Hi, we keep getting asked by people who make car carpets, headliners and dashboards for a better way to trim them. I want us to offer a waterjet trimming cell with four robot arms working from overhead, about 20 a year. It cuts with plain water at 4,100 bar through 0.2 mm jets, all four at once. Parts go up to 2.5 x 1.6 m. They sit on the customer's own hollow fixtures, which weigh up to 300 kg loaded and hold the part about 700 mm above their feet. The operator has to load one part while another is being cut, with no more than 20 s lost between parts. The cut line should be within ±0.5 mm. Each arm should carry 20 kg on an ISO 9409-1-63-4-M6 tool face, so customers can try other tools later. Water and scraps up to 30 mm must leave the cell by themselves.

It has to fit a space 9 m wide, 13 m long and 6.2 m high, and forklifts need the floor beside the loading ends. The site gives us 400 V three-phase with 120 kW, air at 6 bar, and a crane that lifts 3 t. People will stand next to this all day, so the guarding has to reach PL d.

We're a machine builder with a welding hall and a machine shop. Our bar stock comes in 6 m lengths and we can't handle anything longer. I'd like the build cost under €350,000 a cell.

---

**What the brief turns into**

- Four 0.2 mm jets: 0.0314 mm² × 905 m/s × 0.7 = 1.2 L/min each, 4.8 L/min together.
- A loaded table weighs about 680 kg, estimated.
- Each arm hangs about 270 kg from the roof, load included.
- The crane has to lift the pump whole, for which a low lifting frame is still missing. Deck, booth and track must go up in sections.

**Where things stand in 9 × 13 m**

| Question | Chosen | Alternative | Why it loses |
|---|---|---|---|
| Changing parts | Two tables on one straight track, one from each end | Turntable | Two 2.5 × 1.6 m parts back to back sweep 4.06 m, so the doorway must be that wide. Straight tables need 3.5 m and an ordinary roller door. |
| Pump and controllers | On a deck over the booth | Beside the booth | Even with the cyclone close to the booth, 2.2 m of width is left, room for one row. Pump, controller rack and starter cabinet make a row 4.5 m long, and the booth is 3.6 m long. The floor beyond it belongs to the forklifts. |
| Water across the joints | Steel tube coiled about each axis | Swivels | Six per arm make 24 rotating seals at 4,100 bar. |

The deck stands on its own columns, so the pump's vibration does not pass straight into the roof that carries the arms. There is 341 mm between the booth's roof and the deck's front beam for cables and tubes.

**Hanging the arms**

A pair of 101.6 × 152.4 × 9.53 box beams carries two arms over a 3.10 m span. With 2.65 kN per arm it sags about 0.3 mm. The weight's share is constant, so calibration removes it; how far the beams twist as an arm reaches out is to be tested. The thick pads are faced, reamed and tapped after welding. A round and a diamond pin place each arm.

The wrist centre reaches 150 + 790 + √(250² + 835²) = 1,812 mm from J1. The worst place is the table's centre, 1,758 mm from every J1 axis. With a vertical jet and the part 700 mm above the frame, the wrist is 1,305 mm out and 905 mm below J2. That is 1,588 mm of the 1,662 mm available.

| Axis | Needs | Rated / peak, N m |
|---|---|---|
| J1 | No weight about a vertical axis, only acceleration | 980 / 2,450 |
| J2 | 20 kg × 9.81 × 1.76 m = 345 N m; about 1,100 with the arm's own weight, estimated | 1,078 / 2,690 |
| J3 | 20 kg × 9.81 × 0.97 m = 190 N m, plus the forearm | 410 / 1,030 |
| J4, J5 | Cutting head: 4 kg × 9.81 × 0.35 m = 14 N m | 88 / 220 and 58 / 150 |
| J6 | Head slightly off its axis | 26 / 65 |

J1 to J3 use bought cycloidal reducers with their own angular-contact bearings. Their motors give more than the reducers' ratings: 8 N m × 161 = 1,288 N m at J2. J4 runs on a preloaded 71914 pair and J6 on a crossed-roller ring.

**Making and switching 4,100 bar**

Oil at 210 bar acts on 7,730 mm² of piston and gives 162 kN. On a 22 mm plunger (380 mm²) that is 4,270 bar before friction. Delivery is about 6 L/min, estimated.

Water pushes the intensifier's ends apart with 410 MPa × 491 mm² = 201 kN. Four M20 rods, drawn up to 100 kN each, hold them together.

In each jet valve the water lifts the 1.6 mm stem with 820 N. A spring of about 1,100 N shuts it, so losing air stops the cut. Air at 6 bar gives 1,440 N to open it.

**Moving and locking a table**

A braked gearmotor drives a 90 mm pinion on a rack: 86 N m / 0.045 m = 1,900 N, or 2.8 m/s² for 680 kg. Travel is 3,840 mm at 940 mm/s. At full speed the table brings 300 J to a 700 J buffer.

Rails hold the table across the track. A rising pin sets it along the track, in a slotted bush, so the two do not fight.

**Getting water and scraps out**

The table's pans have 36 mm square openings over a trough. When the table locks, an inflatable seal joins the trough to a 152 mm bore duct, and an 18.5 kW fan draws through a cyclone. The rotary valve's vanes lie 207 mm behind a grille with 40 mm openings, where ISO 13857 asks for 200 mm.

**Pieces, materials and processes**

The cost aim decides most of this table: standard sections and painted S235 instead of a stainless frame, and castings instead of arms milled from solid.

| Pieces | Material | Process and what it asks |
|---|---|---|
| Deck, booth, track and table frames | S235 box section | Sawn and welded; the 10 m track is in 5 m halves |
| Walls, floors, gussets, feet | S235 sheet and plate | Cut flat, welded, painted |
| Base, turret | Cast iron | Sand cast, 1.5 to 2° draft, about 3 mm machining stock; their weight does not load J2 |
| Upper arm, elbow, forearm, wrist | Aluminium A356 | Sand cast round a core; light where J2 carries it |
| J4 and J6 gears | 42CrMo4 | Turned, hobbed, induction-hardened |
| Tool flange | Stainless 304 | Turned |
| Shoulder covers, coil drums | ABS | Injection-moulded, about 1.5° draft |
| Forearm cover | PA12 | Sintered powder, no mould |
| Jet valve body, seat, nozzle tube | Stainless 420 | Turned or milled, hardened |
| Intensifier's water cylinders | Stainless 420 | Turned, hardened, ground |
| Cyclone barrel, cone | S235 sheet | Rolled; spun |

Bought: motors, reducers, bearings, rails, racks, door drives, high-pressure fittings, hydraulic power unit, rotary valve, controllers and safety devices.

**Cables, tubes and keeping people out**

Motor cables pass through the hollow J1 reducer, the upper arm and the hollow forearm. Each table has its own cable chain between the inner track members. The orange drums on the arms hold spare turns of tube for re-coning its ends.

Arms and jets run only with both doors shut and the booth's floor clear. Scanners and a step mat guard each loading bay. Their trip brakes that bay's table and door until someone presses reset.

A slanting jet would throw water through any gap at the floor at people's feet. The doorway's sills therefore stand on the floor, and 3 mm steel strips close the 100 to 114 mm under the wall sheets. The duct passes its strip with 1.5 mm of play all round, and the cables pass through rubber. A bead of sealant, which is not drawn, joins sills and strips to the floor and to the posts' feet, as no floor is quite even. Water that lands inside cannot run out under the walls, so the floor's gully has to lie inside the booth, at the suction box's drain.

**Assembly and service**

1. Weld the booth frame and the track, machine pads and seats, then fit rails and tables.
2. Close the walls, seal strips and sills to the floor, and hang the doors.
3. Build each arm on the bench, bring it in through a door and bolt it up.
4. Erect cyclone and deck, crane up the controller rack and the finished pump, then put up the deck's guardrail, which is too high to lift the pump over.
5. Connect, flush, raise the pressure in steps and calibrate.

The pump has a door on both long sides. The drum in the duct unscrews, which opens the riser and the inlet for cleaning.

**Check against the brief**

| Target | Verdict |
|---|---|
| 9 × 13 × 6.2 m | Met: 8.11 × 11.66 × 5.62 m |
| Forklift floor beside the loading ends | Pump and cabinets are on the deck. That leaves 2.9 m beside the platforms on the cyclone's side and at most 1.2 m on the other; whether the trucks fit is to be asked |
| 2.5 × 1.6 m parts | Table centre reached; the areas close under the arms to be tested with the coils on |
| 300 kg fixture | Even one 2.58 m cross member alone would see 1,935 N m / 38.6 cm³ = 50 MPa under 3,000 N; sag to be tested |
| Loading during the cut | Met: one table is outside while the other is in the shut booth. They load at opposite ends, so a single operator has to walk round the cell; whether that fits into one cut depends on the buyer's cutting times, still to be asked. |
| 20 s between parts | Doors and tables at full speed take 12.9 s; whether the 7.1 s left covers creep, ramps, locking and the radars' search of the booth is to be worked out and tested |
| ±0.5 mm | Not shown: the lock pin's play of 0.1 mm each way, the beams' twist and the errors of arm and fixture have to be added up, then cuts measured |
| 4,100 bar, four 0.2 mm jets | 6 L/min estimated against 4.8; to be tested |
| 20 kg per arm | Missed when fully stretched: J2 is about 2% over its continuous rating with the load's centre at the flange, and about 5% over with it 180 mm further out, though well under its peak. J5 also needs the centre within about 180 mm of the flange, and J6 within about 130 mm of its axis. J2 needs a stronger reducer or a lighter arm; until then the controllers must limit how far out from J2 a 20 kg tool is held, measured horizontally; the value is set from a weighed arm before any such tool is run; in the cutting pose at the table's centre the wrist is 1,305 mm out, against 1,662 mm when the arm is stretched out level. |
| Tool face | Met: screws, pin and the 40 mm centring bore fit standard tools. A bore opened to 50 mm for the hollow wrist would leave them 10 mm of play, and would gain nothing, as the wrist's centre tube is 34 mm wide inside. |
| Scraps to 30 mm | Missed: openings pass 36 mm but lie only along the table's middle; whether the water carries scraps there is to be tested. The jets bring only 4.8 / 60 = 0.08 L/s to a level pan, too little to count on, and the pans end at the slanting braces, so scraps from a large part's ends miss them. They must reach under the whole part, free of the braces that now stand on them and would dam the water, and be flushed from their outer edges, at a flow to be found with wet carpet; whether the fan lifts that much water is to be tested |
| 400 V, 120 kW | Ratings add up to 112 kW without the booster pump; that pump and motor losses use about all the rest; to be added up from their data, then measured |
| 6 bar air | Met: 1,440 N opens a jet valve against at most 1,100 × 10.5 / 9 = 1,280 N of spring, and the lock's cylinder is made for 6 bar |
| 3 t crane | Missed until the pump can be hung low enough. The pump is about 2.1 t, estimated; to be weighed. Once it stands on the deck, only 0.66 m is left under 6.2 m for hook and slings; to be checked on site. Slings from its corners, 60° off the vertical at most, take 1.16 m / tan 60° = 0.67 m without the hook, so it must hang upright from a low lifting frame, whose height and weight are to be worked out. |
| 6 m bars | Met: longest 5.10 m; how the 10 m track's seats are machined in line on site is to be worked out |
| PL d | Devices chosen for it; each safety function to be calculated and the whole system validated. Noise where people stand all day is to be measured |
| €350,000 | Not costed, for want of a priced parts list; sawn sections, painted steel and castings serve it, the moulds for the ABS covers do not at 80 a year, so vacuum forming is to be priced |

The model doesn't have four of these things yet: pans that reach under the whole part, with their flushing, the pump's lifting frame, a stronger J2 reducer or a lighter arm, and the limit on a 20 kg tool's reach until then.

Trade-offs, with what they leave open:

- The coils limit J1, J2, J3 and J5 to 90° each way, J4 to 180° and J6 to 150°. That still bends the tube to 255 MPa, on top of the water's pressure; its fatigue life is to be worked out and tested.
- A table stops 189 mm from its end guard, so a pressure-sensitive bumper fills most of that gap. The crushing hazard stays open until the creep speed is set so that the table stops within the bumper's 90 mm of overtravel.
- Scraps over 36 mm stay on the table and are picked off by hand.

design.py (build123d, millimetres) builds the pieces and their assembly, and ends with product, the parts list, where each made piece names the folder of its shop programs. Its other words: bodies: what moves as one, the first standing still; joins: how the copies of a body hold; joints: a tree, each at 0 in the pose drawn; stops: copies that meet at the end of a range; couples: gears, screws, belts and cables; springs: their two ends; cables: drawn only; order: each copy with the way it comes from, and how far; show: about six seconds of the product at work; stands: false if it is held, hung or bolted down; mounted: what a wall, door or bench holds; carries: the load of its use; yearly: how many are made in a year; spec: the ratings, loads, sizes and flows of such a product; drives: what moves each axis; tools: tool points with their payload. Part 1 of 8:

FILE: design.py
"""Four-arm overhead waterjet trimming cell: booth, equipment deck, two shuttle tables, pump and cyclone."""
import functools
import math
from bisect import bisect
from collections import defaultdict, namedtuple
from contextlib import contextmanager
from itertools import accumulate

from build123d import *


# ---------------------------------------------------------------- materials, finishes, stock
STEEL, ALLOY, IRON = "mild steel S235", "alloy steel 42CrMo4", "cast iron"
HARD_STAINLESS = "stainless steel 420"  # hardened
CAST_ALU, ALU, SHEET_ALU, NYLON = "aluminium A356", "aluminium 6061-T6", "aluminium 5052-H32", "PA12"
WHITE, GREY, DUCT_GREY, DARK, BLACK = "#ecebe2 paint", "#c9c9c4 paint", "#85858a paint", "#38383a paint", "#1d1d1f paint"
YELLOW, ARM_YELLOW, ORANGE, TABLE_GREY = "#eecb2f paint", "#e8b90f paint", "#c8601e paint", "#8c8c8e paint"
THIN, SKIN, SHEET, FLOOR, PLATE, LUG, THICK, FOOT, PAD = 1.52, 2.28, 3.04, 4.76, 6.35, 9.53, 12.7, 19.05, 25.4
Section = namedtuple("Section", "kind w h wall")
FRAME_TUBE = Section("box", 228.6, 228.6, 6.35)
JOIST_TUBE = Section("box", 101.6, 152.4, 4.76)
ARM_BEAM_TUBE = Section("box", 101.6, 152.4, 9.53)
TRACK_TUBE = Section("box", 101.6, 101.6, 4.76)
RAIL_BEAM_TUBE = Section("box", 101.6, 101.6, 9.53)
TABLE_TUBE = Section("box", 101.6, 76.2, 4.76)
STAND_TUBE = Section("box", 76.2, 76.2, 3)
STAND_TOP_TUBE = Section("box", 88.9, 63.5, 3)
RAIL_TUBE = Section("box", 63.5, 63.5, 2.3)
LIGHT_TUBE = Section("box", 50.8, 50.8, 2.3)
RACK_TUBE = Section("box", 38.1, 38.1, 2.3)
BUMPER_TUBE = Section("box", 50.8, 127, 2.3)
POCKET_TUBE = Section("box", 228.6, 114.3, 4.76)
INLET_TUBE = Section("box", 152.4, 152.4, 3)
SUCTION_TUBE = Section("box", 203.2, 203.2, 3)
SPOUT_TUBE = Section("box", 228.6, 228.6, 3)
DOOR_BAR_TUBE = Section("box", 57.15, 152.4, 3)
PLATFORM_CHANNEL = Section("channel", 228.6, 76.2, 4.76)
GUIDE_CHANNEL = Section("channel", 76.2, 114.3, 5.8)
TROUGH_CHANNEL = Section("channel", 165.1, 50.8, 3)
HOOD_ANGLE = Section("angle", 254, 254, 3.4)
STRAP_BAR = Section("rect", 6.35, 38.1, 0)
HOOD_BAR = Section("rect", 50.8, 12.7, 0)
BOSS_BAR = Section("rect", 25.4, 25.4, 0)
RUNG_TUBE = Section("tube", 31.75, 31.75, 3)
DUCT_TUBE = Section("tube", 165.1, 165.1, 6.35)
VORTEX_TUBE = Section("tube", 254, 254, 3)
PITCH = {3: 0.5, 4: 0.7, 5: 0.8, 6: 1, 8: 1.25, 10: 1.5, 12: 1.75, 16: 2, 20: 2.5}
CLEAR = {3: 3.4, 4: 4.5, 5: 5.5, 6: 6.6, 8: 9, 10: 11, 12: 13.5, 16: 17.5, 20: 22}
FIT, SLIP, PRESS, LEAD_IN = 0.04, 0.03, 0.02, 0.5  # play of spigots and of dowels, interference of press fits, chamfers
SQUEEZED, GROOVE = 0.77, 1.35  # depth and width of an O-ring's seat, in cords
STOCK, DRAFT, MOULD_DRAFT = 3, 2, 1.5  # machining stock, draft of castings and of mouldings

# ---------------------------------------------------------------- deck
BEAM = FRAME_TUBE.w
DECK_X, DECK_FRONT, DECK_FRAME_Z = 2780, -1930, 3865
DECK_Z = DECK_FRAME_Z + PLATE
RAIL, RAIL_HEIGHT, TOE_HEIGHT, MID_RAILS = RAIL_TUBE.w, 1160, 180, (500, 840)
RAIL_BAY = (DECK_X - 3 * RAIL) / 2
SHORT_BAY = (RAIL_BAY - RAIL) / 2
DECK_DEPTH = 3 * RAIL_BAY + 4 * RAIL
DECK_Y = DECK_FRONT + DECK_DEPTH / 2
JOISTS = 7
KNEE, KNEE_SETBACK, SIDE_TIE_Z = 440, 80, 2620
COLUMN_FOOT, POST_FOOT, LEG_FOOT = (320, 420), (300, 300), (170, 170)
LUG_SIZE, LUG_BOLTS, LUG_LOW_Z, EYE_RADIUS = 226, 170, 1346, 70
LADDER_Y = DECK_FRONT + RAIL + 4 * (SHORT_BAY + RAIL) + SHORT_BAY / 2
LADDER_WIDTH, LADDER_FOOT, RUNG_PITCH, RUNGS = 560, 400, 340, 11  # the second rung leaves a boot 105 under the deck's beam
LADDER_TIES, STOP_STATION_Z, RESET_STATION_Z, DECK_STATION_UP, AIR_UNIT_AT = (600, 2030), 1350, 1150, 1000, (-1250, -240)
TRAY_SIZE, TRAY_DROP, COVER_LENGTH, COVERS_AT = (1830, 300), 65, 1600, [(-1020, 680), (1720, 900)]  # cable ways
HOOP_REACH, HOOP_LOW, HOOP_PITCH, HOOPS, HOOP_BEND, STRAP_OUT = 790, 1710, 656, 6, 250, 510

# ---------------------------------------------------------------- booth, doors, platforms, guards
BOOTH_X, BOOTH_Y, BOOTH_Z, DOOR_X = 2430, 1780, 3293, 1748
LINTEL_Z, WALL_FOOT, WALL_RAIL_Z = BOOTH_Z - BEAM, 100, 1750
ARM_X, ARM_Y, ARM_BEAM_GAP, PAD_SIZE, PAD_FACED = 1410, 1050, 280, 420, 23
PAD_Z = BOOTH_Z - ARM_BEAM_TUBE.h - PAD_FACED
SIDE_RAIL_ZS, SCANNER_Y = (230, 1150, 2100), 600
ROOF_HOLE_X, DECK_HOLE_Y = ARM_X + 330, -330  # cable and water entries
DECK_HOLE, PUMP_HOLE, PUMP_HOLE_DOWN, BOX_HOLE, TURRET_HOLE, ARM_HOLE = 140, 60, 380, 20, 42, 25
HOOD_Z, HOOD_LEFT, DOOR_PLATE_X, DRUM_Y, DRUM_Z, ROLL_D = 3335, 2074, 1800, -1905, 3205, 170
DOOR_BAR_Z, DOOR_TRAVEL, DOOR_SCREWS = LINTEL_Z - DOOR_BAR_TUBE.h / 2, 2375, 190
CURTAIN_X, SILL_Y, FLOOR_HOLE = DOOR_PLATE_X - 5, BOOTH_Y - 8, 14  # the floor's cables pass through sills and strips
APRON, APRON_LAP, APRON_BELOW, APRON_PLAY = 6, 90, 25, 10  # its laps on the bar and on the sill, and its room round the track
SENSOR_Z, LAMP_Z, RING_X, RING_Z = 1030, 2800, 1900, 2060
BOX_X, BOX_Z, BOX_SIZE, BOX_POSTS, STOP_UP, RESET_UP = -2042, 2548, (246, 372), (200, 326), 104, -60
BOARD_SIZE, BOARD_T, BOARD_CORNER, BOARD_HOLES, BOARD_DOWN, BOARD_LIFT = (130, 90), 1.6, 3, (120, 80), 20, 8
TERMINAL_X, TERMINAL_Y = 40, 38
PLATFORM_FRONT, PLATFORM_BACK, WELL_X, WELL_FRONT, POCKET_X = 5830, 1870, 1760, 5150, 800
GUARD_X, GUARD_FRONT, GUARD_BACK, GUARD_Z, MESH_PITCH, BUMPER = 1700, 5080, 2260, 560, 50.8, 2490
SAFETY_BUMPER, SAFETY_BUMPER_DROP, STEP_MAT, STOP_POST, STOP_POST_TOP = (3000, 150, 80), 30, (2900, 660, 11), 340, 760

# ---------------------------------------------------------------- track and tables
TRACK, TRACK_X, TRACK_HALF, TRACK_Z, LOW_BEAM_Z = TRACK_TUBE.w, 1420, 5000, 484, 241
TRACK_LEGS, TRACK_TIES, SHORT_TIES = (TRACK_HALF - TRACK / 2, 3300, 1650, 300), (TRACK_HALF - TRACK / 2, 3300), (-1960, 300)
INNER_X = (-786, -786 + TRACK + TROUGH_CHANNEL.w, 564)
SEAT_SIZE, SEAT_FACED, SEATS, RAIL_SEAT_PITCH, RACK_SEAT_PITCH = (38.1, 1040), 15, 9, 1120, 1080
SEAT_SCREWS = range(-480, 481, 160)  # every second hole of the rail; the capped ones between are not drawn
RAIL_Z, RAIL_WIDTH, GUIDE_HEIGHT, BLOCK_Y, BLOCK_SCREWS, BLOCK_PAD = TRACK_Z + SEAT_FACED, 28, 45, 850, 40, 7  # profile rail, size 30
RACK_SIZE, RACK_PITCH_LINE, RACK_Z, TABLE_PINION = 29, 26, 441, 90  # module 3, 30 teeth
TABLE_X, TABLE_HALF, TABLE_TRAVEL, TABLE_OVERRUN, SKIRT_X = 1390, 1000, 3840, 20, 1480
TABLE_UNDER = RAIL_Z + GUIDE_HEIGHT + BLOCK_PAD + THICK
BRACE_ANGLE, BRACE_X, CORNER_BRACE = 22.5, 830, 260
DRIVE_Y, DRIVE_X, BUFFER_Z, BUFFER = 740, 1295, LOW_BEAM_Z + 2 * TRACK, 80
CHAIN_START, CHAIN_END, CHAIN_HIGH, CHAIN_BEND = 60, 3170, 46, 75
LOCK_X, LOCK_STROKE, TROUGH_SIZE, TROUGH_JOINT = 340, 50, (855, 200, 70), 295
LOCK_FLOAT, LOCK_SPIGOT, PAN_OPENING, PAN_WEB, PAN_OPENINGS = 6, 56, 36, 8, 11
SUCTION_X, SUCTION_HIGH, DOCK_Z, DOCK_SEAL, DOCK_GAP = 1045, 215, 304, 10, 4

# ---------------------------------------------------------------- cyclone and duct
CYCLONE_X, CYCLONE_Y = 4345, -370
STAND_FOOT, STAND_TOP, STAND_Z, SHELF_Z, STAND_LOW_Z = 850, 545, 2437, 1310, 900
STAND_PLATE_Z = STAND_Z + 2 * STAND_TOP_TUBE.h + PLATE  # the cyclone's own frame lies on the stand's
BARREL_D, BARREL_LOW, FAN_Z, FAN_HEIGHT, CONE_D, VALVE_Z = 790, 1150, 4015, 72, 280, 1695
SCROLL_R, SCROLL_OFF, SCROLL_RIM, OUTLET_X, OUTLET_WIDTH, FAN_LID, IMPELLER_D, BLADES = 432, 40, 32, 800, 224, 15.88, 720, 8
DUCT_D, DUCT_WALL, DUCT_BEND, DUCT_Y, DUCT_LOW, DUCT_HIGH = DUCT_TUBE.w, DUCT_TUBE.wall, 250, -1420, 95, 3925
DUCT_TURN_X, DUCT_JOINT_X, DUCT_X, DRUM_X, DRUM_D, DRUM_LENGTH, DRUM_END = 1900, 2560, 3040, 3650, 380, 640, 60
INLET_X, INLET_OFF, VORTEX_LENGTH, DRUM_FLANGE, DRUM_BOLTS, NECK_GUSSET = 4800, 230, 600, 250, 200, (110, 42)
SPOUT_LENGTH, GRILLE, GRILLE_BOLTS, GRILLE_OPENING, GRILLE_WEB, GRILLE_OPENINGS = 150, 340, 290, 40, 5, 5
SUMP_DRAIN, SUMP_DRAIN_Z = 20, 22

# ---------------------------------------------------------------- pump and controllers
PUMP_X, PUMP_Y, PUMP_LENGTH, PUMP_DEPTH, PUMP_HEIGHT = 572, -330, 1985, 1200, 1272
PUMP_DOOR, HOOD_SIZE, HOOD_WINDOW, HOOD_WINDOW_UP, HOOD_CORNER = (1400, 1070), (600, 358), (1750, 276), 8, 28
PUMP_FASCIA, HOOD_HANDLES, CLEAT_XS, CLEAT_LENGTH, GAUGE_COVERS = 57, (-510, 510), (-890, -770, 760), 90, [(795, 620), (795, 745)]
RAM_Y, RAM_Z, RAM_BORE, RAM_BARREL, RAM_STROKE, PLUNGER_D = -300, 131, 101.6, 260, 150, 22
RAM_BLOCK, RAM_BLOCK_T, RAM_CYLINDER, RAM_CAP_T, RAM_RODS, RAM_SEAT = 152.4, 76.2, 280, 101.6, 114, 6
GUIDE_BUSH, RAM_FIT, RAM_DRAIN, RAM_DRAIN_HOLE = (70, 20), 0.1, 8.5, 26  # barrel and bushes sit H8/f7 in the end blocks
STARTER, STARTER_AT = (790, 500, 1735), (-463, 1780)  # set back so far that its doors open behind the pump
RACK_POSTS, RACK_Y, RACK_DEPTH, RACK_HEIGHT, SHELVES = (-2425, -1822, -735), -825, 600, 1395, (65, 795)
CABINET, CABINET_FEET = (450, 540, 560), (360, 420)

# ---------------------------------------------------------------- arm, drawn upright on its foot; it hangs in the cell
J2_OUT, J2_UP, UPPER_ARM, J4_UP, FOREARM, FLANGE_OUT = 150, 525, 790, 250, 835, 100
LEAN, TILT = 11, 2.5
BASE_FOOT, BASE_BOLTS, BASE_FOOT_T, BASE_TOP, BASE_BACK, CONNECTOR_Z = 343, 280, 25, 125, 215, 62
Reducer = namedtuple("Reducer", "flange circle screw body spigot carrier out_circle bolts height bore offset")
RV100C = Reducer(286, 266, 10, 246, 246, 190, 150, 6, 82, 70, 95)
RV110E = Reducer(244, 222, 10, 200, 190, 170, 120, 12, 62, 0, 0)
RV40E = Reducer(190, 172, 8, 154, 145, 130, 92, 6, 62, 0, 0)
Motor = namedtuple("Motor", "square length spigot circle screw flange shaft reach")
MOTOR_MAIN = Motor(130, 195, 110, 145, 8, 12, 22, 55)
MOTOR_J3 = Motor(100, 135, 95, 115, 8, 12, 22, 55)
MOTOR_J4 = Motor(62, 160, 50, 70, 5, 8, 16, 50)
MOTOR_J5 = Motor(60, 105, 50, 70, 4, 8, 14, 30)
MOTOR_J6 = Motor(42, 125, 35, 50, 3, 6, 10, 28)
MOTOR_TABLE = Motor(130, 330, 110, 145, 8, 12, 32, 56)
REAR_SOCKET, REAR_SOCKET_OFF = 12, 12  # of the J5 motor
MOTOR_PILOT, THIN_CORD, CORD, THICK_CORD = 6, 1.5, 2, 2.5  # length of the motors' spigots; O-rings of the grease rooms
RECESS, HUB_WALL, CHEEK = 4, 22, 70  # carriers sit 4 deep; turret and elbow are 140 across their cheeks
TURRET_Z = BASE_TOP - RECESS + RV100C.height
TURRET_FLOOR, TURRET_R, SHOULDER_R, ELBOW_R, BARREL_R = 44, 148, 124, 98, 100
ARM_FACE, ARM_THICK = CHEEK + RV110E.height - RECESS, 98
HUB_OPENINGS, CAP_RIM, GASKET = (150, 120), 14, 1.5
DOWEL_D, DOWEL_LENGTH, DOWEL_SUNK, BASE_DOWELS = 12, 30, 14, [(0, -150), (0, 150)]
# Travel of J1, of J2 from upright, and of J3 from square to the upper arm; against the floor, J2 and J3 together give the forearm over 458 degrees.
J1_RANGE, J2_RANGE, J3_RANGE, OVERRUN = (-170, 170), (-100, 160), (-90, 200), 1.5
Stop = namedtuple("Stop", "radius pin collar height")
J1_STOP, J2_STOP, J3_STOP = Stop(172, 30, 44, 72), Stop(135, 24, 36, 46), Stop(108, 24, 36, 46)  # hard stops
Gears = namedtuple("Gears", "module wheel pinion")
J4_GEARS, J6_GEARS, BACKLASH = Gears(2, 72, 18), Gears(1.5, 51, 17), 0.01  # off each gear, once the mesh is set
MESH_PLAY = 0.4  # round the spigots of the J4 and J6 motors, which are pushed into mesh before their screws are tightened
J4_CENTRES, J6_CENTRES = (g.module * (g.wheel + g.pinion) / 2 for g in (J4_GEARS, J6_GEARS))
ELBOW_BACK, ELBOW_FRONT, ELBOW_TOP, SLEEVE_SPIGOT, SLEEVE_CIRCLE = 85, 230, 354, 152, 174
J4_BEARING, J4_BEARINGS_AT, J4_BORE, J4_GEAR_CIRCLE = (70, 100, 16), (140, 220), 48, 59  # 71914, back to back
FOREARM_ROOT, FOREARM_D, FOREARM_NOSE, ROOT_PILOT, ROOT_CIRCLE = 268, 126, 665, 90, 106
SIDE_IN, J5_SEAT, SIDE_RIM, SIDE_R, SIDE_OPENING = 59, 72, 128, 64, 165
J5_CASE, J5_PILOT, J5_CIRCLE, J5_OUTPUT, J5_OUT_CIRCLE, J5_FACE, J5_INPUT = 96, 76, 86, 66, 50, 54, (-68, 103)
WRIST_BACK, WRIST_FRONT, WRIST_R, WRIST_FOOT, RETAINER_CIRCLE = 42, 80, 55, 40, 98
J6_BEARING, J6_GEAR_CIRCLE, J6_NIP = (70, 86, 8), 60, 0.2  # crossed rollers; the outer ring stands proud of its pocket, so that the retainer clamps it
J6_POCKET = J6_BEARING[2] - J6_NIP
TOOL_CIRCLE, TOOL_D, TOOL_BORE, J6_SOCKET = 63, 80, 40, 50  # ISO 9409-1-63-4-M6; the J6 gear's pilot sits in a wider bore behind
LONG_POST, SHORT_POST, POST_STUD, DRUM_POSTS, COVER_POSTS, COIL_DRUM_D = 240, 140, 16, 60, 106, 260
J3_DRUM_BACK, J2_DRUM_AT, COVER_SIZE, COVER_WALL, COVER_RIM = 78, (205, 570), (290, 250), 3, 6
TOOL_REACH, TOOL_ANGLE, TOOL_STEM = 250, 30, 36
VALVE_BLOCK, VALVE_SCREWS, NOZZLE_LENGTH, NEEDLE_LIFT = (50.8, 44.45, 50), 36, 150, 1.5
PISTON_D, ACTUATOR_FLOOR, SPRING_FITTED, SPRING_FREE, SPRING_D, SPRING_WIRE = 56, 75, 48, 57, 38, 6.3
STEM_D, STEM_HEAD, SEAT_BORE, STEM_SEAL_D, LAND_D, NOZZLE_BORE = 1.6, 4, 1.2, 5, 7, 3.2
HP_TUBE = 6.35  # 1/4 inch high-pressure tube
Coil = namedtuple("Coil", "d start end turns")
J1_COIL, J2_COIL, J3_COIL, DRUM_COIL = Coil(470, 135, 235, 4.75), Coil(330, 76, 122, 6.25), Coil(290, 122, 76, 6.5), Coil(220, -40, 0, 2.5)
FOREARM_COIL, J5_COIL, J6_COIL = Coil(250, 280, 705, 16.25), Coil(200, -160, -105, 6), Coil(170, 122, 225, 11.75)
AIR_LOOP, FOREARM_COIL_OFF = Coil(230, 135, 215, 2), 38
RIB, ARM_RIB, ARM_RIB_HIGH, ELBOW_RIBS = 12, ((150, 71), (670, 76)), 44, [((85, 10), (203, 135)), ((65, 50), (175, 170))]
CLAMP_HEIGHT, CLAMP_WIDTH, CLAMP_FOOT, CLAMP_SCREWS, CLAMP_THREAD = 24, 13, 4, 24, 9.5

# ================================================================ modelling helpers
PIECES = {}


def register(build, **entry):
    """Lists a piece under its function's name, and builds it only once."""
    piece = functools.cache(build)
    words = build.__name__.removeprefix("make_").replace("_", " ")
    piece.title = words[0].upper() + words[1:]
    PIECES[piece.title] = entry
    return piece


def made(material, finish=None, **more):
    return lambda build: register(build, folder=build.__name__.removeprefix("make_"), material=material, finish=finish or material, **more)


def bought(name, finish, grams=None, **more):
    return lambda build: register(build, bought=name, finish=finish, **({"grams": grams} if grams else {}), **more)


def thread(d, start, end, male=False, pitch=None):
    return {"male": male, "d": d, "pitch": pitch or PITCH[d], "from": list(start), "to": list(end)}


def circle_of(d, count, first=0, at=(0, 0)):
    turns = [math.radians(first + 360 * k / count) for k in range(count)]
    return [(at[0] + d / 2 * math.cos(t), at[1] + d / 2 * math.sin(t)) for t in turns]


def corners(w, h=None, at=(0, 0)):
    return [(at[0] + i * w / 2, at[1] + j * (h or w) / 2) for i, j in ((-1, -1), (1, -1), (1, 1), (-1, 1))]


X, Y, Z = Vector(1, 0, 0), Vector(0, 1, 0), Vector(0, 0, 1)
UP_FROM = (Align.CENTER, Align.CENTER, Align.MIN)


def face_at(origin, normal, across=None):
    return Plane(origin, x_dir=across or (Y if abs(normal.X) > 0.9 else X), z_dir=normal)


def turned(profile):
    """A solid of revolution about z from (radius, z) corners."""
    with BuildPart() as part:
        with BuildSketch(Plane.XZ):
            Polygon(*profile, align=None)
        revolve(axis=Axis.Z)
    return part.part


C = LEAD_IN


def chamfered(profile):
    """Breaks the corners that are marked with a third number by that much."""
    out = []
    for k, corner in enumerate(profile):
        here = Vector(corner[:2])
        near = [Vector(profile[(k + way) % len(profile)][:2]) for way in (-1, 1)] if len(corner) > 2 else []
        out += [tuple(here + (n - here).normalized() * corner[2])[:2] for n in near] or [corner]
    return out


def ring(inner, outer, z0, z1):
    return turned([(inner / 2, z0), (outer / 2, z0), (outer / 2, z1), (inner / 2, z1)])


def stadium(length, width, z0, z1, x):
    with BuildPart() as part:
        with BuildSketch(Plane((x, 0, z0))):
            SlotCenterToCenter(length, width)
        extrude(amount=z1 - z0)
    return part.part


def block(x, y, z, mode=Mode.ADD):
    """Adds a box between three pairs of coordinates to the part being built."""
    with Locations((sum(x) / 2, sum(y) / 2, sum(z) / 2)):
        Box(abs(x[1] - x[0]), abs(y[1] - y[0]), abs(z[1] - z[0]), mode=mode)


def rod(d, length, plane, mode=Mode.ADD):
    """Adds a cylinder that stands on the plane to the part being built."""
    with Locations(plane):
        Cylinder(d / 2, length, align=UP_FROM, mode=mode)


# Machined features. Each side of a piece is a plane, whose z points out of the metal, and a list of these.
Facing = namedtuple("Facing", "d at z length hole stock", defaults=((0, 0), 0, 0, 0, 9))
Bore = namedtuple("Bore", "d depth at z cored length", defaults=((0, 0), 0, 0, 0))  # with a length, a slot along x
Drilled = namedtuple("Drilled", "d depth points z flat", defaults=(0, False))
Reamed = namedtuple("Reamed", "d depth points z flat", defaults=(0, False))
Coned = namedtuple("Coned", "d depth points z", defaults=(0,))  # 60 degrees, its tip at the depth
Tapped = namedtuple("Tapped", "d depth points z through pitch", defaults=(0, False, None))
POINT = 0.3  # height of a 118 degree drill point, in diameters


def tap_drill(hole):
    """Diameter and depth of the hole under a thread."""
    pitch = hole.pitch or PITCH[hole.d]
    return round(hole.d - pitch + 0.01, 1), hole.depth + 2.5 * pitch


def cutter(feature):
    """What one feature removes, about its own origin."""
    r = feature.d / 2
    if isinstance(feature, Facing):
        with BuildPart() as part:
            with BuildSketch():
                SlotCenterToCenter(feature.length, feature.d) if feature.length else Circle(r)
            extrude(amount=feature.stock)
        return part.part
    depth = feature.depth
    if isinstance(feature, Bore):
        if not feature.length:
            return turned([(0, 0), (r + LEAD_IN, 0), (r, -LEAD_IN), (r, -depth), (0, -depth)])
        with BuildPart() as part:
            for width, deep, taper in ((feature.d, depth, 0), (feature.d + 2 * LEAD_IN, LEAD_IN, 45)):
                with BuildSketch(face_at((0, 0, 0), -Z)):
                    SlotCenterToCenter(feature.length, width)
                extrude(amount=deep, taper=taper)
        return part.part
    if isinstance(feature, Coned):
        return turned([(0, 0), (r, 0), (r, r * math.sqrt(3) - depth), (0, -depth)])
    if isinstance(feature, Tapped) and not feature.through:
        core, drilled = tap_drill(feature)
        return turned([(0, 0), (r, 0), (r, -depth), (core / 2, -depth), (core / 2, -drilled), (0, -drilled - POINT * core)])
    return turned([(0, 0), (r, 0), (r, -depth), (0, -depth - POINT * feature.d * (not getattr(feature, "flat", False)))])


def sealed_bore(d, depth, cord, at=(0, 0), cored=0, gap=0):
    """A spigot's bore, with a step at its mouth in which the flange, a gap away, squeezes an O-ring."""
    step = SQUEEZED * cord - gap
    return [Bore(d + 2 * GROOVE * cord, step, at, 0, cored), Bore(d, depth - step, at, -step, cored)]


def o_ring(bore, cord):
    with BuildPart() as part:
        Torus((bore + cord) / 2, cord / 2)
    return part.part


def cable_bush(hole, neck=8):
    """Its collar lies on z = 0, its neck is pushed into the hole."""
    r = hole / 2
    return turned([(r - 2, -neck), (r - 0.5, -neck), (r, 1 - neck), (r, 0), (r + 5, 0), (r + 5, 3), (r - 2, 3)])


def machine(*sides):
    """Cuts the features of each side from the part being built."""
    for plane, features in sides:
        for feature in features:
            tool = cutter(feature)
            points = getattr(feature, "points", None) or [feature.at]
            add([plane.location * Pos(x, y, feature.z) * tool for x, y in points], mode=Mode.SUBTRACT)


def sawn(stock, length, start=(0, 0), end=(0, 0), sides=()):
    """A length of stock along z about its middle; start and end are (mitre, bevel) in degrees."""
    kind, w, h, wall = stock
    slanted = any(start + end)
    with BuildPart() as part:
        with BuildSketch():
            if kind == "box":
                RectangleRounded(w, h, 2 * wall)
                RectangleRounded(w - 2 * wall, h - 2 * wall, wall, mode=Mode.SUBTRACT)
            elif kind == "tube":
                Circle(w / 2)
                Circle(w / 2 - wall, mode=Mode.SUBTRACT)
            elif kind == "channel":
                Rectangle(w, h, align=(Align.CENTER, Align.MIN))
                with Locations((0, wall)):
                    Rectangle(w - 2 * wall, h, align=(Align.CENTER, Align.MIN), mode=Mode.SUBTRACT)
            elif kind == "angle":
                Polygon((0, 0), (w, 0), (w, wall), (wall, wall), (wall, h), (0, h), align=None)
            else:
                Rectangle(w, h)
        extrude(amount=length / 2 + slanted * 2 * max(w, h), both=True)
        if slanted:
            for way, (mitre, bevel) in ((-1, start), (1, end)):
                normal = Vector(-math.tan(math.radians(mitre)), -math.tan(math.radians(bevel)), 1) * way
                split(bisect_by=Plane((0, 0, way * length / 2), z_dir=normal), keep=Keep.BOTTOM)
        machine(*sides)
    return part.part


def plate(outline, thickness, holes=(), windows=(), radius=0, sides=()):
    """A flat piece on z = 0. outline: (length, width) or corners; holes: (diameter, points); windows: (length, width, points)."""
    with BuildPart() as part:
        with BuildSketch() as flat:
            Polygon(*outline, align=None) if isinstance(outline, list) else Rectangle(*outline)
            if radius:
                fillet(flat.vertices(), radius)
            for d, points in holes:
                with Locations(*points):
                    Circle(d / 2, mode=Mode.SUBTRACT)
            for length, width, points in windows:
                with Locations(*points):
                    RectangleRounded(length, width, min(5, width / 3), mode=Mode.SUBTRACT)
        extrude(amount=thickness, dir=Z)
        machine(*sides)
    return part.part


def tray(length, width, depth, t, holes=(), open_end=False):
    """A sheet tray on z = 0, its walls folded up at a radius of one thickness; with open_end it has none at -x."""
    more = 4 * t * open_end
    with BuildPart() as part:
        for span, other, plane in ((length + more, width, Plane.XZ), (width, length + more, Plane.YZ)):
            with BuildSketch(Plane((-more / 2, 0, 0), plane.x_dir, plane.z_dir)):
                with Locations((0, depth)):
                    RectangleRounded(span, 2 * depth, 2 * t)
                    RectangleRounded(span - 2 * t, 2 * depth - 2 * t, t, mode=Mode.SUBTRACT)
                    Rectangle(2 * span, 2 * depth, align=(Align.CENTER, Align.MIN), mode=Mode.SUBTRACT)
            extrude(amount=other / 2 - 2 * t, both=True)
        if open_end:
            split(bisect_by=Plane.YZ.offset(-length / 2), keep=Keep.TOP)
        for d, points in holes:
            with Locations(*points):
                Cylinder(d / 2, 4 * t, mode=Mode.SUBTRACT)
    return part.part


def bent(points, radius, profile):
    """Stock bent through the points; profile is (diameter, wall) of a tube or a Section of flat bar."""
    with BuildPart() as part:
        with BuildLine() as path:
            FilletPolyline(*points, radius=radius)
        first, second, third = (Vector(p) for p in points[:3])
        with BuildSketch(Plane(first, x_dir=third - second, z_dir=second - first)):
            if isinstance(profile, Section):
                Rectangle(profile.w, profile.h)
            else:
                Circle(profile[0] / 2)
                Circle(profile[0] / 2 - profile[1], mode=Mode.SUBTRACT)
        sweep(path=path.line)
    return part.part


def tooth_gaps(module, teeth, z0, z1):
    """What the hob takes from a blank: involute spur teeth of 20 degrees, with a tooth on +x."""
    pitch, angle = module * teeth / 2, math.radians(20)
    base, tip, root = pitch * math.cos(angle), pitch + 1.05 * module, pitch - 1.25 * module

    def half(r):
        a = math.acos(min(base / r, 1))
        return (math.pi * module / 2 - BACKLASH) / (2 * pitch) + math.tan(angle) - angle - math.tan(a) + a

    foot = root + 0.35 * module
    flank = [(root, half(foot) + 0.16 * module / root), *((r, half(r)) for r in (foot, (foot + pitch) / 2, pitch, (pitch + tip) / 2, tip))]
    rising, falling = ([(r * math.cos(a), side * r * math.sin(a)) for r, a in flank] for side in (-1, 1))
    with BuildLine() as tooth:
        for side in (rising, falling):
            Line(*side[:2])
            ThreePointArc(*side[1:4])
            ThreePointArc(*side[3:])
        Line(rising[-1], falling[-1])
        Line(falling[0], Vector(rising[0]).rotate(Axis.Z, 360 / teeth))
    outline = Wire([edge.rotate(Axis.Z, 360 * k / teeth) for k in range(teeth) for edge in tooth.edges()])
    return Solid.extrude(Pos(0, 0, z0) * Face(Wire.make_circle(tip + module), [outline]), (0, 0, z1 - z0))


def boss(d, start, end, plane):
    """A drafted round boss along the plane's z, d across at its end."""
    rise = abs(end - start) * math.tan(math.radians(DRAFT))
    return plane.location * turned([(0, start), (d / 2 + rise, start), (d / 2, end), (0, end)])


def cast_rib(start, end, height, parting):
    """A drafted rib between two points of the parting plane, which stands that high on both sides of it."""
    with BuildPart() as part:
        with BuildSketch(parting):
            SlotCenterPoint((Vector(start) + Vector(end)) / 2, end, RIB + 2 * height * math.tan(math.radians(DRAFT)))
        extrude(amount=height, both=True, taper=DRAFT)
    return part.part


def drafted(solid, low, high, normal, half):
    """The solid between two faces that lean together away from the parting at y = 0; they stand at low and high where y is half."""
    lean = half * math.tan(math.radians(DRAFT * 0.75))
    with BuildPart() as part:
        with BuildSketch(Plane((0, 0, 0), x_dir=normal, z_dir=normal.cross(Y))):
            Polygon((low - lean, 0), (low + lean, -2 * half), (high - lean, -2 * half), (high + lean, 0), (high - lean, 2 * half), (low + lean, 2 * half), align=None)
        extrude(amount=1000, both=True)
        add(solid, mode=Mode.INTERSECT)
    return part.part


def section(x, y0, y1, z0, z1, n, mid, slope, side):
    """The outline across X at x: y0 to y1 wide at height mid, z0 to z1 high. n: 2 an ellipse, 3 full, 6 nearly square; (above, below) if they differ. Both halves lean in from mid by slope, the draft."""
    y, half, edges = (y0 + y1) / 2, (y1 - y0) / 2, []
    for high, power in zip((z1 - mid, z0 - mid), n if isinstance(n, tuple) else (n, n)):
        if abs(high) < 1e-6:
            edges.append(Edge.make_line((x, y1, mid), (x, y0, mid)))
            continue
        lean = min(slope * abs(high), 0.6 * half)
        turns = [k * math.pi / 400 for k in range(401)]
        rise = [abs(math.sin(t)) ** (2 / power) if 0 < k < 400 else 0 for k, t in enumerate(turns)]
        fine = [Vector(x, y + (half - lean * r) * math.copysign(abs(math.cos(t)) ** (2 / power), math.cos(t)), mid + high * r) for t, r in zip(turns, rise)]
        run = [0, *accumulate((b - a).length for a, b in zip(fine, fine[1:]))]
        spots = [(bisect(run, s := run[-1] * k / 12) - 1, s) for k in range(1, 12)]
        points = [fine[0], *(fine[i] + (fine[i + 1] - fine[i]) * ((s - run[i]) / (run[i + 1] - run[i])) for i, s in spots), fine[-1]]
        ways = [Vector(0, -lean, way * high).normalized() * (run[-1] / 12) for way in (1, -1)]
        edges.append(Edge.make_spline(points, ways, parameters=list(range(13)), scale=False))
    return Wire([edges[side < 0], Edge.make_line((x, y0, mid), (x, y1, mid))] if side else edges)


def rounded(s, depth, how):
    """Rows that close the end s over depth: a "dome", a barrel about "y" or "z" (which narrows at its tip, for draft), or "flat" with an edge of that radius."""
    x, y0, y1, z0, z1, n, mid = s
    y, out = (y0 + y1) / 2, []
    for f in (0.12, 0.2, 0.3, 0.4, 0.5, 0.6, 0.7, 0.8, 0.87, 0.93, 0.97, 0.99, 1):
        fy, fz = {"dome": (f, f), "y": (1, f), "z": (f, 1 - (1 - f) ** 4 * 1.3), "flat": (1, 1)}[how]
        edge = abs(depth) * (1 - f) * (how == "flat")
        out.append((x + depth * (1 - math.sqrt(1 - f * f)), y + (y0 - y) * fy + edge, y + (y1 - y) * fy - edge, mid + (z0 - mid) * fz + edge, mid + (z1 - mid) * fz - edge, n, mid))
    return out


def even(rows):
    """Rows at even steps, on curves that pass through the given ones and never overshoot them: a loft through uneven sections bulges."""
    flat = [(*r[:5], *(r[5] if isinstance(r[5], tuple) else (r[5], r[5])), r[6]) for r in rows]
    steps = [math.hypot(b[0] - a[0], max(abs(v - u) for u, v in zip(a[1:5], b[1:5]))) for a, b in zip(flat, flat[1:])]
    rates = [[(v - u) / h for u, v in zip(a, b)] for a, b, h in zip(flat, flat[1:], steps)]
    slopes = [rates[0], *([2 * p * q / (p + q) if p * q > 0 else 0 for p, q in zip(a, b)] for a, b in zip(rates, rates[1:])), rates[-1]]
    out, count = [], min(max(round(sum(steps) / 15), 20), 40)
    for i in range(count):
        s, k = i * sum(steps) / (count - 1), 0
        while k < len(steps) - 1 and s > steps[k]:
            s, k = s - steps[k], k + 1
        t, h = s / steps[k], steps[k]
        r = [(1 + 2 * t) * (1 - t) ** 2 * a + t * (1 - t) ** 2 * h * p + t * t * (3 - 2 * t) * b + t * t * (t - 1) * h * q for a, b, p, q in zip(flat[k], flat[k + 1], slopes[k], slopes[k + 1])]
        out.append((*r[:5], (r[5], r[6]), r[7]))
    return out


def laid(rows, wall, start, end, past):
    rows = [(*r[:5], r[5] if len(r) > 5 else 2.5, r[6] if len(r) > 6 else (r[3] + r[4]) / 2) for r in rows]
    if wall:
        slope = lambda k, i: (rows[min(k + 1, len(rows) - 1)][i] - rows[max(k - 1, 0)][i]) / (rows[min(k + 1, len(rows) - 1)][0] - rows[max(k - 1, 0)][0])
        rows = [(r[0], *(r[i] + wall * math.hypot(1, slope(k, i)) * (1 if i % 2 else -1) for i in range(1, 5)), *r[5:]) for k, r in enumerate(rows)]
    for way, how in ((1, start), (-1, end)):
        first, rest = (rows[0], rows[1:]) if way > 0 else (rows[-1], rows[-2::-1])
        first = (first[0] + way * (wall if how else -past * bool(wall)), *first[1:])
        rows = ((rounded(first, way * max(how[0] - wall, 1), how[1]) if how else [first]) + rest)[::way]
    return even(rows)


def body(rows, wall=0.0, start=None, end=None, side=0, past=1.0, draft=1.5, at=Plane.XY):
    """A smooth solid along X through rows (x, y0, y1, z0, z1, n, mid); n and mid may be left off; mid = z0 (a flat bottom) is for solid bodies with square or dome ends only.
    start, end: (depth, "dome", "y", "z" or "flat") closes that end inside the first or last x, round or with an edge radius, and the next row lies further in than depth; None cuts it square and leaves it open.
    With wall: the room inside, which runs past an open end. side: 1 or -1 gives only what lies above or below mid; a room then reaches 1 past it, so that a half shell is the one less the other. at: where X, Y and Z lie."""
    rows = [(*r[:6], r[6] - side * bool(wall)) for r in laid(rows, wall, start, end, past)]
    near = [(rows[max(k - 1, 0)], rows[min(k + 1, len(rows) - 1)]) for k in range(len(rows))]
    steep = [min(math.hypot(1, max(abs(b[1] - a[1]), abs(b[2] - a[2])) / (b[0] - a[0])), 4) for a, b in near]
    return Solid.make_loft([at * section(*r, math.tan(math.radians(draft)) * s, side) for r, s in zip(rows, steep)])


# ================================================================ standard screws; in arms, tables, pump and fan they go in with thread lock
def standard_screw(standard, d, length):
    """A screw with its head on z = 0 and its shank toward -z."""
    def build():
        tip = min(0.6, 0.12 * d)
        shank = [(0, -length), (d / 2 - tip, -length), (d / 2, tip - length), (d / 2, 0)]
        key = {3: 2.5, 4: 3, 5: 4, 6: 5, 8: 6, 10: 8, 12: 10, 16: 14}[d]
        with BuildPart() as part:
            if standard == "ISO4017":
                add(turned(shank + [(0, 0)]))
                with BuildSketch():
                    RegularPolygon(0.75 * d, 6, major_radius=False)
                extrude(amount=0.625 * d)
            else:
                r, high = {3: 5.5, 4: 7, 5: 8.5, 6: 10, 8: 13}.get(d, 1.5 * d) / 2, d
                add(turned(shank + [(r, 0), (r, high), (0, high)]))
                with BuildSketch(Plane.XY.offset(high)):
                    RegularPolygon(key / 2, 6, major_radius=False)
                extrude(amount=-0.55 * high, mode=Mode.SUBTRACT)
        return part.part
    build.__name__ = f"make_{'bolt' if standard == 'ISO4017' else 'screw'}_M{d}x{length}"
    return register(build, bought=f"{standard} M{d}x{length}")


def hex_nut(d, across, height):
    with BuildPart() as part:
        with BuildSketch():
            RegularPolygon(across / 2, 6, major_radius=False)
            Circle(d / 2, mode=Mode.SUBTRACT)
        extrude(amount=height)
    return part.part


M3x6, M3x12, M4x12, M4x16, M4x20, M5x12, M5x16, M5x20, M5x25, M5x50 = (
    standard_screw("ISO4762", d, length) for d, length in ((3, 6), (3, 12), (4, 12), (4, 16), (4, 20), (5, 12), (5, 16), (5, 20), (5, 25), (5, 50)))
M6x12, M6x20, M6x25, M6x60, M8x16, M8x25, M8x30, M8x35, M8x40, M8x55 = (
    standard_screw("ISO4762", d, length) for d, length in ((6, 12), (6, 20), (6, 25), (6, 60), (8, 16), (8, 25), (8, 30), (8, 35), (8, 40), (8, 55)))
M10x25, M10x30, M10x40, M10x60, M12x40, M12x45, M16x45 = (
    standard_screw("ISO4762", d, length) for d, length in ((10, 25), (10, 30), (10, 40), (10, 60), (12, 40), (12, 45), (16, 45)))
M16x30 = standard_screw("ISO4017", 16, 30)


@bought("ISO7040 M8", "zinc steel")
def make_lock_nut_M8():
    with BuildPart() as part:
        add(hex_nut(8, 13, 6.8))
        add(turned([(4, 6.8), (6.1, 6.8), (5.2, 9.2), (4, 9.2)]))
    return part.part


@bought("ISO7040 M5", "zinc steel")
def make_lock_nut_M5():
    with BuildPart() as part:
        add(hex_nut(5, 8, 4.7))
        add(turned([(2.5, 4.7), (3.75, 4.7), (3.2, 6.2), (2.5, 6.2)]))
    return part.part


@bought("ISO7089 M5", "zinc steel")
def make_washer_M5():
    return ring(5.3, 10, 0, 1)


@bought("ISO4032 M20", "zinc steel")
def make_nut_M20():
    return hex_nut(20, 30, 18)


@bought("ISO2338 6x12", "steel")
def make_dowel():
    return turned([(0, 0), (2.6, 0), (3, 0.8), (3, 11.2), (2.6, 12), (0, 12)])


@bought(f"ISO2338 {DOWEL_D}x{DOWEL_LENGTH}", "steel")
def make_main_dowel():
    r = DOWEL_D / 2
    return turned([(0, 0), (r - 0.6, 0), (r, 1.6), (r, DOWEL_LENGTH - 1.6), (r - 0.6, DOWEL_LENGTH), (0, DOWEL_LENGTH)])


@bought(f"diamond locating pin {DOWEL_D}x{DOWEL_LENGTH}, hardened, shank p6", "steel", 20)
def make_diamond_pin():
    """Beside a spigot or a round dowel it only sets the angle: its head is relieved along x, and bears on two lands."""
    r, shank, land, reach = DOWEL_D / 2, (DOWEL_D + PRESS) / 2, 1.5, 4
    with BuildPart() as part:
        add(turned([(0, 0), (r - 0.6, 0), (shank, 1.6), (shank, DOWEL_SUNK), (r, DOWEL_SUNK), (r, DOWEL_LENGTH - 1.6), (r - 0.6, DOWEL_LENGTH), (0, DOWEL_LENGTH)]))
        with BuildSketch(Plane.XY.offset(DOWEL_SUNK)):
            Circle(r + 1)
            Polygon((reach, 0), (land, r), (-land, r), (-reach, 0), (-land, -r), (land, -r), align=None, mode=Mode.SUBTRACT)
        extrude(amount=DOWEL_LENGTH, mode=Mode.SUBTRACT)
    return part.part


# ================================================================ bought drives of the arms
def motor_holes(motor, at=(0, 0)):
    return circle_of(motor.circle, 4, 45, at)


def motor_seat(motor, wall, thread_depth, at=(0, 0), cored=0, play=0):
    """Sealed spigot bore and four tapped holes for a motor's flange."""
    return [*sealed_bore(motor.spigot + play, wall, THIN_CORD, at, cored), Tapped(motor.screw, thread_depth, motor_holes(motor, at))]


def rotor_profile(motor, gap=0):
    shaft, core = motor.shaft / 2 + gap, 0.27 * motor.square + 4 * gap
    z0, z1 = 0.15 * motor.length - gap, 0.65 * motor.length + gap
    return [(0, -motor.reach), (shaft - LEAD_IN, -motor.reach), (shaft, LEAD_IN - motor.reach), (shaft, z0), (core, z0), (core, z1), (shaft, z1), (shaft, 0.9 * motor.length + gap), (0, 0.9 * motor.length + gap)]


def motor_case(motor, rear_socket=0):
    """Flange on z = 0, then stator, brake and the socket, at the side or standing out at the rear; the corners are cut back for the screws."""
    side, notch = motor.square, motor.square / 2 - motor.circle / math.sqrt(8) + motor.screw
    with BuildPart() as part:
        with BuildSketch():
            RectangleRounded(side, side, side / 12)
            with Locations(*motor_holes(motor)):
                Circle(CLEAR[motor.screw] / 2, mode=Mode.SUBTRACT)
        extrude(amount=motor.flange)
        with BuildSketch() as stator:
            Rectangle(side - 2, side - 2)
            chamfer(stator.vertices(), 1.75 * notch)
        extrude(amount=0.72 * motor.length)
        rod(0.88 * side, motor.length, Plane.XY)
        rod(motor.spigot - FIT, MOTOR_PILOT, face_at((0, 0, 0), -Z))
        if rear_socket:
            rod(16, motor.length + rear_socket, Plane((-REAR_SOCKET_OFF, 0, 0)))
        else:
            block((0.3 * side, 0.5 * side), (-0.2 * side, 0.2 * side), (0.74 * motor.length, 0.96 * motor.length))
        add(turned(rotor_profile(motor, 0.05)), mode=Mode.SUBTRACT)
    return part.part


KEYS = {10: (3, 1.4), 14: (5, 2.3), 16: (5, 2.3), 22: (6, 2.8), 32: (10, 3.3), 48: (14, 3.8)}  # DIN 6885: width, and depth in the hub


def keyway(motor):
    """Width of a hub's keyway, and its floor's distance from the axis."""
    width, depth = KEYS[motor.shaft]
    return width, motor.shaft / 2 + depth


def cut_keyway(motor):
    width, reach = keyway(motor)
    block((0, reach), (-width / 2, width / 2), (-2 * motor.reach, 0), Mode.SUBTRACT)


def shaft_key(motor, play=0, mode=Mode.ADD):
    width, reach = keyway(motor)
    block((0, reach - 0.2 + play), (-width / 2 - play / 10, width / 2 + play / 10), (1 - motor.reach - 10 * play, -8 + 100 * play), mode)


def motor_shaft(motor):
    with BuildPart() as part:
        add(turned(rotor_profile(motor)))
        shaft_key(motor)
    return part.part


def keyed_input(motor, profile):
    """A gear's blank on a motor's shaft, in the motor's coordinates."""
    with BuildPart() as part:
        add(turned(profile))
        rod(motor.shaft, motor.reach + 1, face_at((0, 0, 0), -Z), Mode.SUBTRACT)
        shaft_key(motor, 0.2, Mode.SUBTRACT)
    return part.part


def encoder(motor):
    r = 0.3 * motor.square + 6
    with BuildPart() as part:
        add(turned([(0, motor.length), (r, motor.length), (r - 2, motor.length + 28), (r - 6, motor.length + 32), (0, motor.length + 32)]))
        rod(20, r + 10, face_at((0, 0, motor.length + 15), X))
    return part.part


SERVO_MAIN = "AC servo motor 2.5 kW 8 N m 5000 rpm, 24 V brake 12 N m, absolute encoder"
SERVO_J3 = "AC servo motor 1 kW 3.2 N m 5000 rpm, 24 V brake 6 N m, absolute encoder"
SERVO_J4 = "AC servo gearmotor 0.4 kW, planetary 20:1 of 3 arcmin, 23 N m, 24 V brake, absolute encoder, IP67"
SERVO_J5 = "AC servo motor 0.3 kW 0.95 N m 5000 rpm, 24 V brake 1.3 N m, absolute encoder, IP67 with shaft seal and sealed plug"
SERVO_J6 = "AC servo gearmotor 0.2 kW, planetary 16:1 of 3 arcmin, 9 N m, 24 V brake, absolute encoder, IP67"


@bought(SERVO_MAIN, BLACK, 8500)
def make_main_motor():
    return motor_case(MOTOR_MAIN)


@bought(SERVO_MAIN, "steel", 3000)
def make_main_motor_rotor():
    return motor_shaft(MOTOR_MAIN)


@bought(SERVO_MAIN, "#b5231c plastic", 400)
def make_main_motor_encoder():
    return encoder(MOTOR_MAIN)


@bought(SERVO_J3, BLACK, 4400)
def make_j3_motor():
    return motor_case(MOTOR_J3)


@bought(SERVO_J3, "steel", 1400)
def make_j3_motor_rotor():
    return motor_shaft(MOTOR_J3)


@bought(SERVO_J3, "#b5231c plastic", 300)
def make_j3_motor_encoder():
    return encoder(MOTOR_J3)


@bought(SERVO_J4, BLACK, 2400)
def make_j4_motor():
    return motor_case(MOTOR_J4)


@bought(SERVO_J4, "steel", 600)
def make_j4_motor_shaft():
    return motor_shaft(MOTOR_J4)


@bought(SERVO_J5, BLACK, 1200)
def make_j5_motor():
    return motor_case(MOTOR_J5, REAR_SOCKET)


@bought(SERVO_J5, "steel", 350)
def make_j5_motor_rotor():
    return motor_shaft(MOTOR_J5)


@bought(SERVO_J6, "aluminium", 900)
def make_j6_motor():
    return motor_case(MOTOR_J6)


@bought(SERVO_J6, "steel", 200)
def make_j6_motor_shaft():
    return motor_shaft(MOTOR_J6)


CASE_FLANGE, CASE_SPIGOT = 20, 6
J1_GREASE = [(-62, -76), (-62, 76)]  # inlet and outlet, on either side of the motor


def case_holes(reducer):
    return circle_of(reducer.circle, 8, 22.5)


def carrier_holes(reducer, at=(0, 0)):
    return circle_of(reducer.out_circle, reducer.bolts, 30, at)


def carrier_dowel(reducer, at=(0, 0)):
    """It stands between two bolts, or inside their circle where they stand close."""
    return [(at[0] + reducer.out_circle / 2 - 20 * (reducer.bolts > 6), at[1])]


def carrier_threads(reducer):
    return [thread(12, (x, y, reducer.height), (x, y, reducer.height - 24)) for x, y in carrier_holes(reducer)]


def carrier_profile(reducer, gap=0):
    """The carrier, with a collar where its pair of angular-contact bearings runs."""
    r, inner = reducer.carrier / 2 - FIT / 2 + gap, reducer.bore / 2 * (not gap)
    return [(inner, 18 - gap), (r, 18 - gap), (r, 24 - gap), (r + 6, 24 - gap), (r + 6, reducer.height - 14 + gap), (r, reducer.height - 14 + gap),
            (r, reducer.height - LEAD_IN), (r - LEAD_IN, reducer.height), (inner, reducer.height)]


def reducer_case(reducer):
    """The pin housing: its flange seats on z = 0, the carrier comes out toward +z."""
    spigot, top = reducer.spigot / 2 - FIT / 2, reducer.height - 7
    with BuildPart() as part:
        add(turned([(0, -CASE_SPIGOT), (spigot - LEAD_IN, -CASE_SPIGOT), (spigot, LEAD_IN - CASE_SPIGOT), (spigot, 0), (reducer.flange / 2, 0),
                    (reducer.flange / 2, CASE_FLANGE), (reducer.body / 2, CASE_FLANGE), (reducer.body / 2, top), (0, top)]))
        add(turned(carrier_profile(reducer, 0.05)), mode=Mode.SUBTRACT)
        rod(reducer.bore or reducer.carrier - 2, 25, Plane.XY.offset(-CASE_SPIGOT), Mode.SUBTRACT)
        if reducer.offset:
            for d, (x, y) in ((37, (-reducer.offset, 0)), *((8, at) for at in J1_GREASE)):
                rod(d, 24, Plane((x, y, -CASE_SPIGOT)), Mode.SUBTRACT)
        machine((Plane.XY.offset(CASE_FLANGE), [Drilled(CLEAR[reducer.screw], CASE_FLANGE, case_holes(reducer))]))
    return part.part


def reducer_carrier(reducer):
    """The output, with the three spur gears of its eccentric shafts round the input gear."""
    with BuildPart() as part:
        add(turned(carrier_profile(reducer)))
        if not reducer.bore:
            gear = reducer.carrier / 2 - 15
            for x, y in circle_of(gear + 25, 3):
                rod(min(gear, 0.85 * (gear + 25)), 10, Plane((x, y, 4)))
                rod(16, 19, Plane((x, y, 0)))
        machine((Plane.XY.offset(reducer.height), [Drilled(12, 24, carrier_holes(reducer)), Drilled(DOWEL_D, DOWEL_SUNK, carrier_dowel(reducer), flat=True)]))
    return part.part


def long_input_gear(motor):
    """Reaches from the motor on one cheek to the spur gears beyond the other."""
    tip = -2 * CHEEK - 17
    return keyed_input(motor, [(0, -8), (18, -8), (18, -motor.reach - 10), (12, -motor.reach - 20), (12, tip), (0, tip)])


J1_REDUCER = "hollow cycloidal reducer RV-100C with centre gear, 150:1, 980 N m"
J2_REDUCER = "cycloidal reducer RV-110E, 161:1, 1078 N m"
J3_REDUCER = "cycloidal reducer RV-40E, 153:1, 412 N m"
J5_REDUCER = "hypoid reducer 80:1, 65 N m, hollow flange output on angular-contact bearings"


@bought(J1_REDUCER, "blackened steel", 11000)
def make_j1_reducer_case():
    return reducer_case(RV100C)


@bought(J1_REDUCER, "steel", 10000, threads=carrier_threads(RV100C))
def make_j1_reducer_carrier():
    return reducer_carrier(RV100C)


@bought(J1_REDUCER, "steel", 250)
def make_j1_input_gear():
    return keyed_input(MOTOR_MAIN, [(0, -20), (18, -20), (18, -TURRET_FLOOR - 17), (0, -TURRET_FLOOR - 17)])


@bought(J2_REDUCER, ARM_YELLOW, 7400)
def make_j2_reducer_case():
    return reducer_case(RV110E)


@bought(J2_REDUCER, "steel", 9300, threads=carrier_threads(RV110E))
def make_j2_reducer_carrier():
    return reducer_carrier(RV110E)


@bought(J2_REDUCER, "steel", 700)
def make_j2_input_gear():
    return long_input_gear(MOTOR_MAIN)

@bought(J3_REDUCER, ARM_YELLOW, 3900)
def make_j3_reducer_case():
    return reducer_case(RV40E)


@bought(J3_REDUCER, "steel", 4800, threads=carrier_threads(RV40E))
def make_j3_reducer_carrier():
    return reducer_carrier(RV40E)


@bought(J3_REDUCER, "steel", 700)
def make_j3_input_gear():
    return long_input_gear(MOTOR_J3)


J5_MOTOR_FACE = face_at((J5_INPUT[0], 0, J5_INPUT[1]), -X, Z)
J5_HOLES = [p for k, p in enumerate(circle_of(J5_CIRCLE, 8)) if k not in (0, 4)]
J5_OUT_HOLES = circle_of(J5_OUT_CIRCLE, 6)[1:]
J5_TOP = J5_SEAT + 40


def j5_output_profile(gap=0):
    r, inner = J5_OUTPUT / 2 - FIT / 2 + gap, 12 * (not gap)
    return [(inner, J5_FACE), (r - LEAD_IN, J5_FACE), (r, J5_FACE + LEAD_IN), (r, 76 - gap), (r + 3, 76 - gap), (r + 3, 92 + gap), (20 + gap, 92 + gap), (20 + gap, J5_TOP), (inner, J5_TOP)]


@bought(J5_REDUCER, "aluminium", 1000, threads=[thread(4, J5_MOTOR_FACE.from_local_coords((x, y, 0)), J5_MOTOR_FACE.from_local_coords((x, y, -11))) for x, y in motor_holes(MOTOR_J5)])
def make_j5_reducer_case():
    with BuildPart() as part:
        rod(J5_CASE, J5_TOP - J5_SEAT, Plane.XY.offset(J5_SEAT))
        rod(J5_PILOT - FIT, 8, face_at((0, 0, J5_SEAT), -Z))
        block((J5_INPUT[0], J5_INPUT[0] + 14), (-30, 30), (J5_INPUT[1] - 30, J5_INPUT[1] + 30))
        rod(36, 40, face_at((J5_INPUT[0], 0, J5_INPUT[1]), X))
        add(turned(j5_output_profile(0.05)), mode=Mode.SUBTRACT)
        rod(23, 46, face_at((J5_INPUT[0], 0, J5_INPUT[1]), X), Mode.SUBTRACT)
        machine((Plane.XY.offset(J5_TOP), [Drilled(CLEAR[5], J5_TOP - J5_SEAT, J5_HOLES)]),
                (J5_MOTOR_FACE, [Bore(MOTOR_J5.spigot, MOTOR_PILOT + 1), Drilled(4, 11, motor_holes(MOTOR_J5))]))
    return part.part


@bought(J5_REDUCER, "steel", 900, threads=[thread(6, (x, y, J5_FACE), (x, y, J5_FACE + 14)) for x, y in J5_OUT_HOLES])
def make_j5_reducer_output():
    with BuildPart() as part:
        add(turned(j5_output_profile()))
        machine((face_at((0, 0, J5_FACE), -Z), [Drilled(6, 14, J5_OUT_HOLES)]))
    return part.part


@bought(J5_REDUCER, "steel", 60)
def make_j5_hypoid_pinion():
    return keyed_input(MOTOR_J5, [(0, -8), (11, -8), (11, -36), (7, -45.5), (0, -45.5)])


def bearing_ring(size, outer):
    bore, outside, width = size
    wall = 0.3 * (outside - bore)
    land, race = (bore + wall) / 2, (outside - wall) / 2
    return turned(chamfered([(race, 0), (outside / 2, 0, C), (outside / 2, width, C), (race, width)] if outer else [
        (bore / 2, 0, C), (land, 0), (land, 1), (race - 0.02, 1), (race - 0.02, width - 1), (land, width - 1), (land, width), (bore / 2, width, C)]))


@bought("angular-contact ball bearing 71914 70x100x16, 25 degrees, sealed, matched for a light preload", "steel", 170)
def make_j4_bearing_inner_ring():
    return bearing_ring(J4_BEARING, False)


@bought("angular-contact ball bearing 71914 70x100x16, 25 degrees, sealed, matched for a light preload", "steel", 170)
def make_j4_bearing_outer_ring():
    return bearing_ring(J4_BEARING, True)


@bought("crossed roller bearing CRBS708 70x86x8", "steel", 50)
def make_j6_bearing_inner_ring():
    return bearing_ring(J6_BEARING, False)


@bought("crossed roller bearing CRBS708 70x86x8", "steel", 50)
def make_j6_bearing_outer_ring():
    return bearing_ring(J6_BEARING, True)


def lip_seal(shaft, seat, width):
    s, r = shaft / 2, seat / 2
    return turned(chamfered([(r, 0, C), (r, width, C), (s + 1, width), (s, 1.5), (s, 0.5), (s + 1.5, 0.5), (s + 2.5, width - 1.5), (r - 1.5, width - 1.5), (r - 1.5, 0)]))


@bought("radial shaft seal 80x100x10 NBR", "black rubber", 50, material="rubber NBR")
def make_j4_seal():
    return lip_seal(80, 100, 10)


@bought("radial shaft seal 75x87x6 NBR", "black rubber", 15, material="rubber NBR")
def make_j6_seal():
    return lip_seal(75, 87, 6)


J1_INPUT_HOLE, J1_CENTRE_SEAL, J4_TUBE_SEAT, J6_TUBE_SEAT, J6_BORE = 40, 76, 54, 50, 44
J4_TUBE_ROOT, J6_TUBE_ROOT = (bore - 1.68 * THICK_CORD for bore in (J4_BORE, J6_BORE))  # their O-rings are squeezed 16 %


@bought("ORING 76x2.5", "black rubber")
def make_j1_centre_ring():
    return o_ring(J1_CENTRE_SEAL, THICK_CORD)


@bought("ORING 246x2", "black rubber")
def make_j1_reducer_ring():
    return o_ring(RV100C.spigot, CORD)


@bought("ORING 110x1.5", "black rubber")
def make_main_motor_ring():
    return o_ring(MOTOR_MAIN.spigot, THIN_CORD)


@bought("ORING 190x2", "black rubber")
def make_j2_reducer_ring():
    return o_ring(RV110E.spigot, CORD)


@bought("ORING 145x2", "black rubber")
def make_j3_reducer_ring():
    return o_ring(RV40E.spigot, CORD)


@bought("ORING 95x1.5", "black rubber")
def make_j3_motor_ring():
    return o_ring(MOTOR_J3.spigot, THIN_CORD)


@bought("ORING 152x2", "black rubber")
def make_j4_sleeve_ring():
    return o_ring(SLEEVE_SPIGOT, CORD)


@bought("ORING 50x1.5", "black rubber")
def make_j4_motor_ring():
    return o_ring(MOTOR_J4.spigot, THIN_CORD)


@bought("ORING 43.8x2.5", "black rubber")
def make_j4_tube_ring():
    return o_ring(J4_TUBE_ROOT, THICK_CORD)


@bought("ORING 86x1.5", "black rubber")
def make_j6_retainer_ring():
    return o_ring(J6_BEARING[1], THIN_CORD)


@bought("ORING 35x1.5", "black rubber")
def make_j6_motor_ring():
    return o_ring(MOTOR_J6.spigot, THIN_CORD)
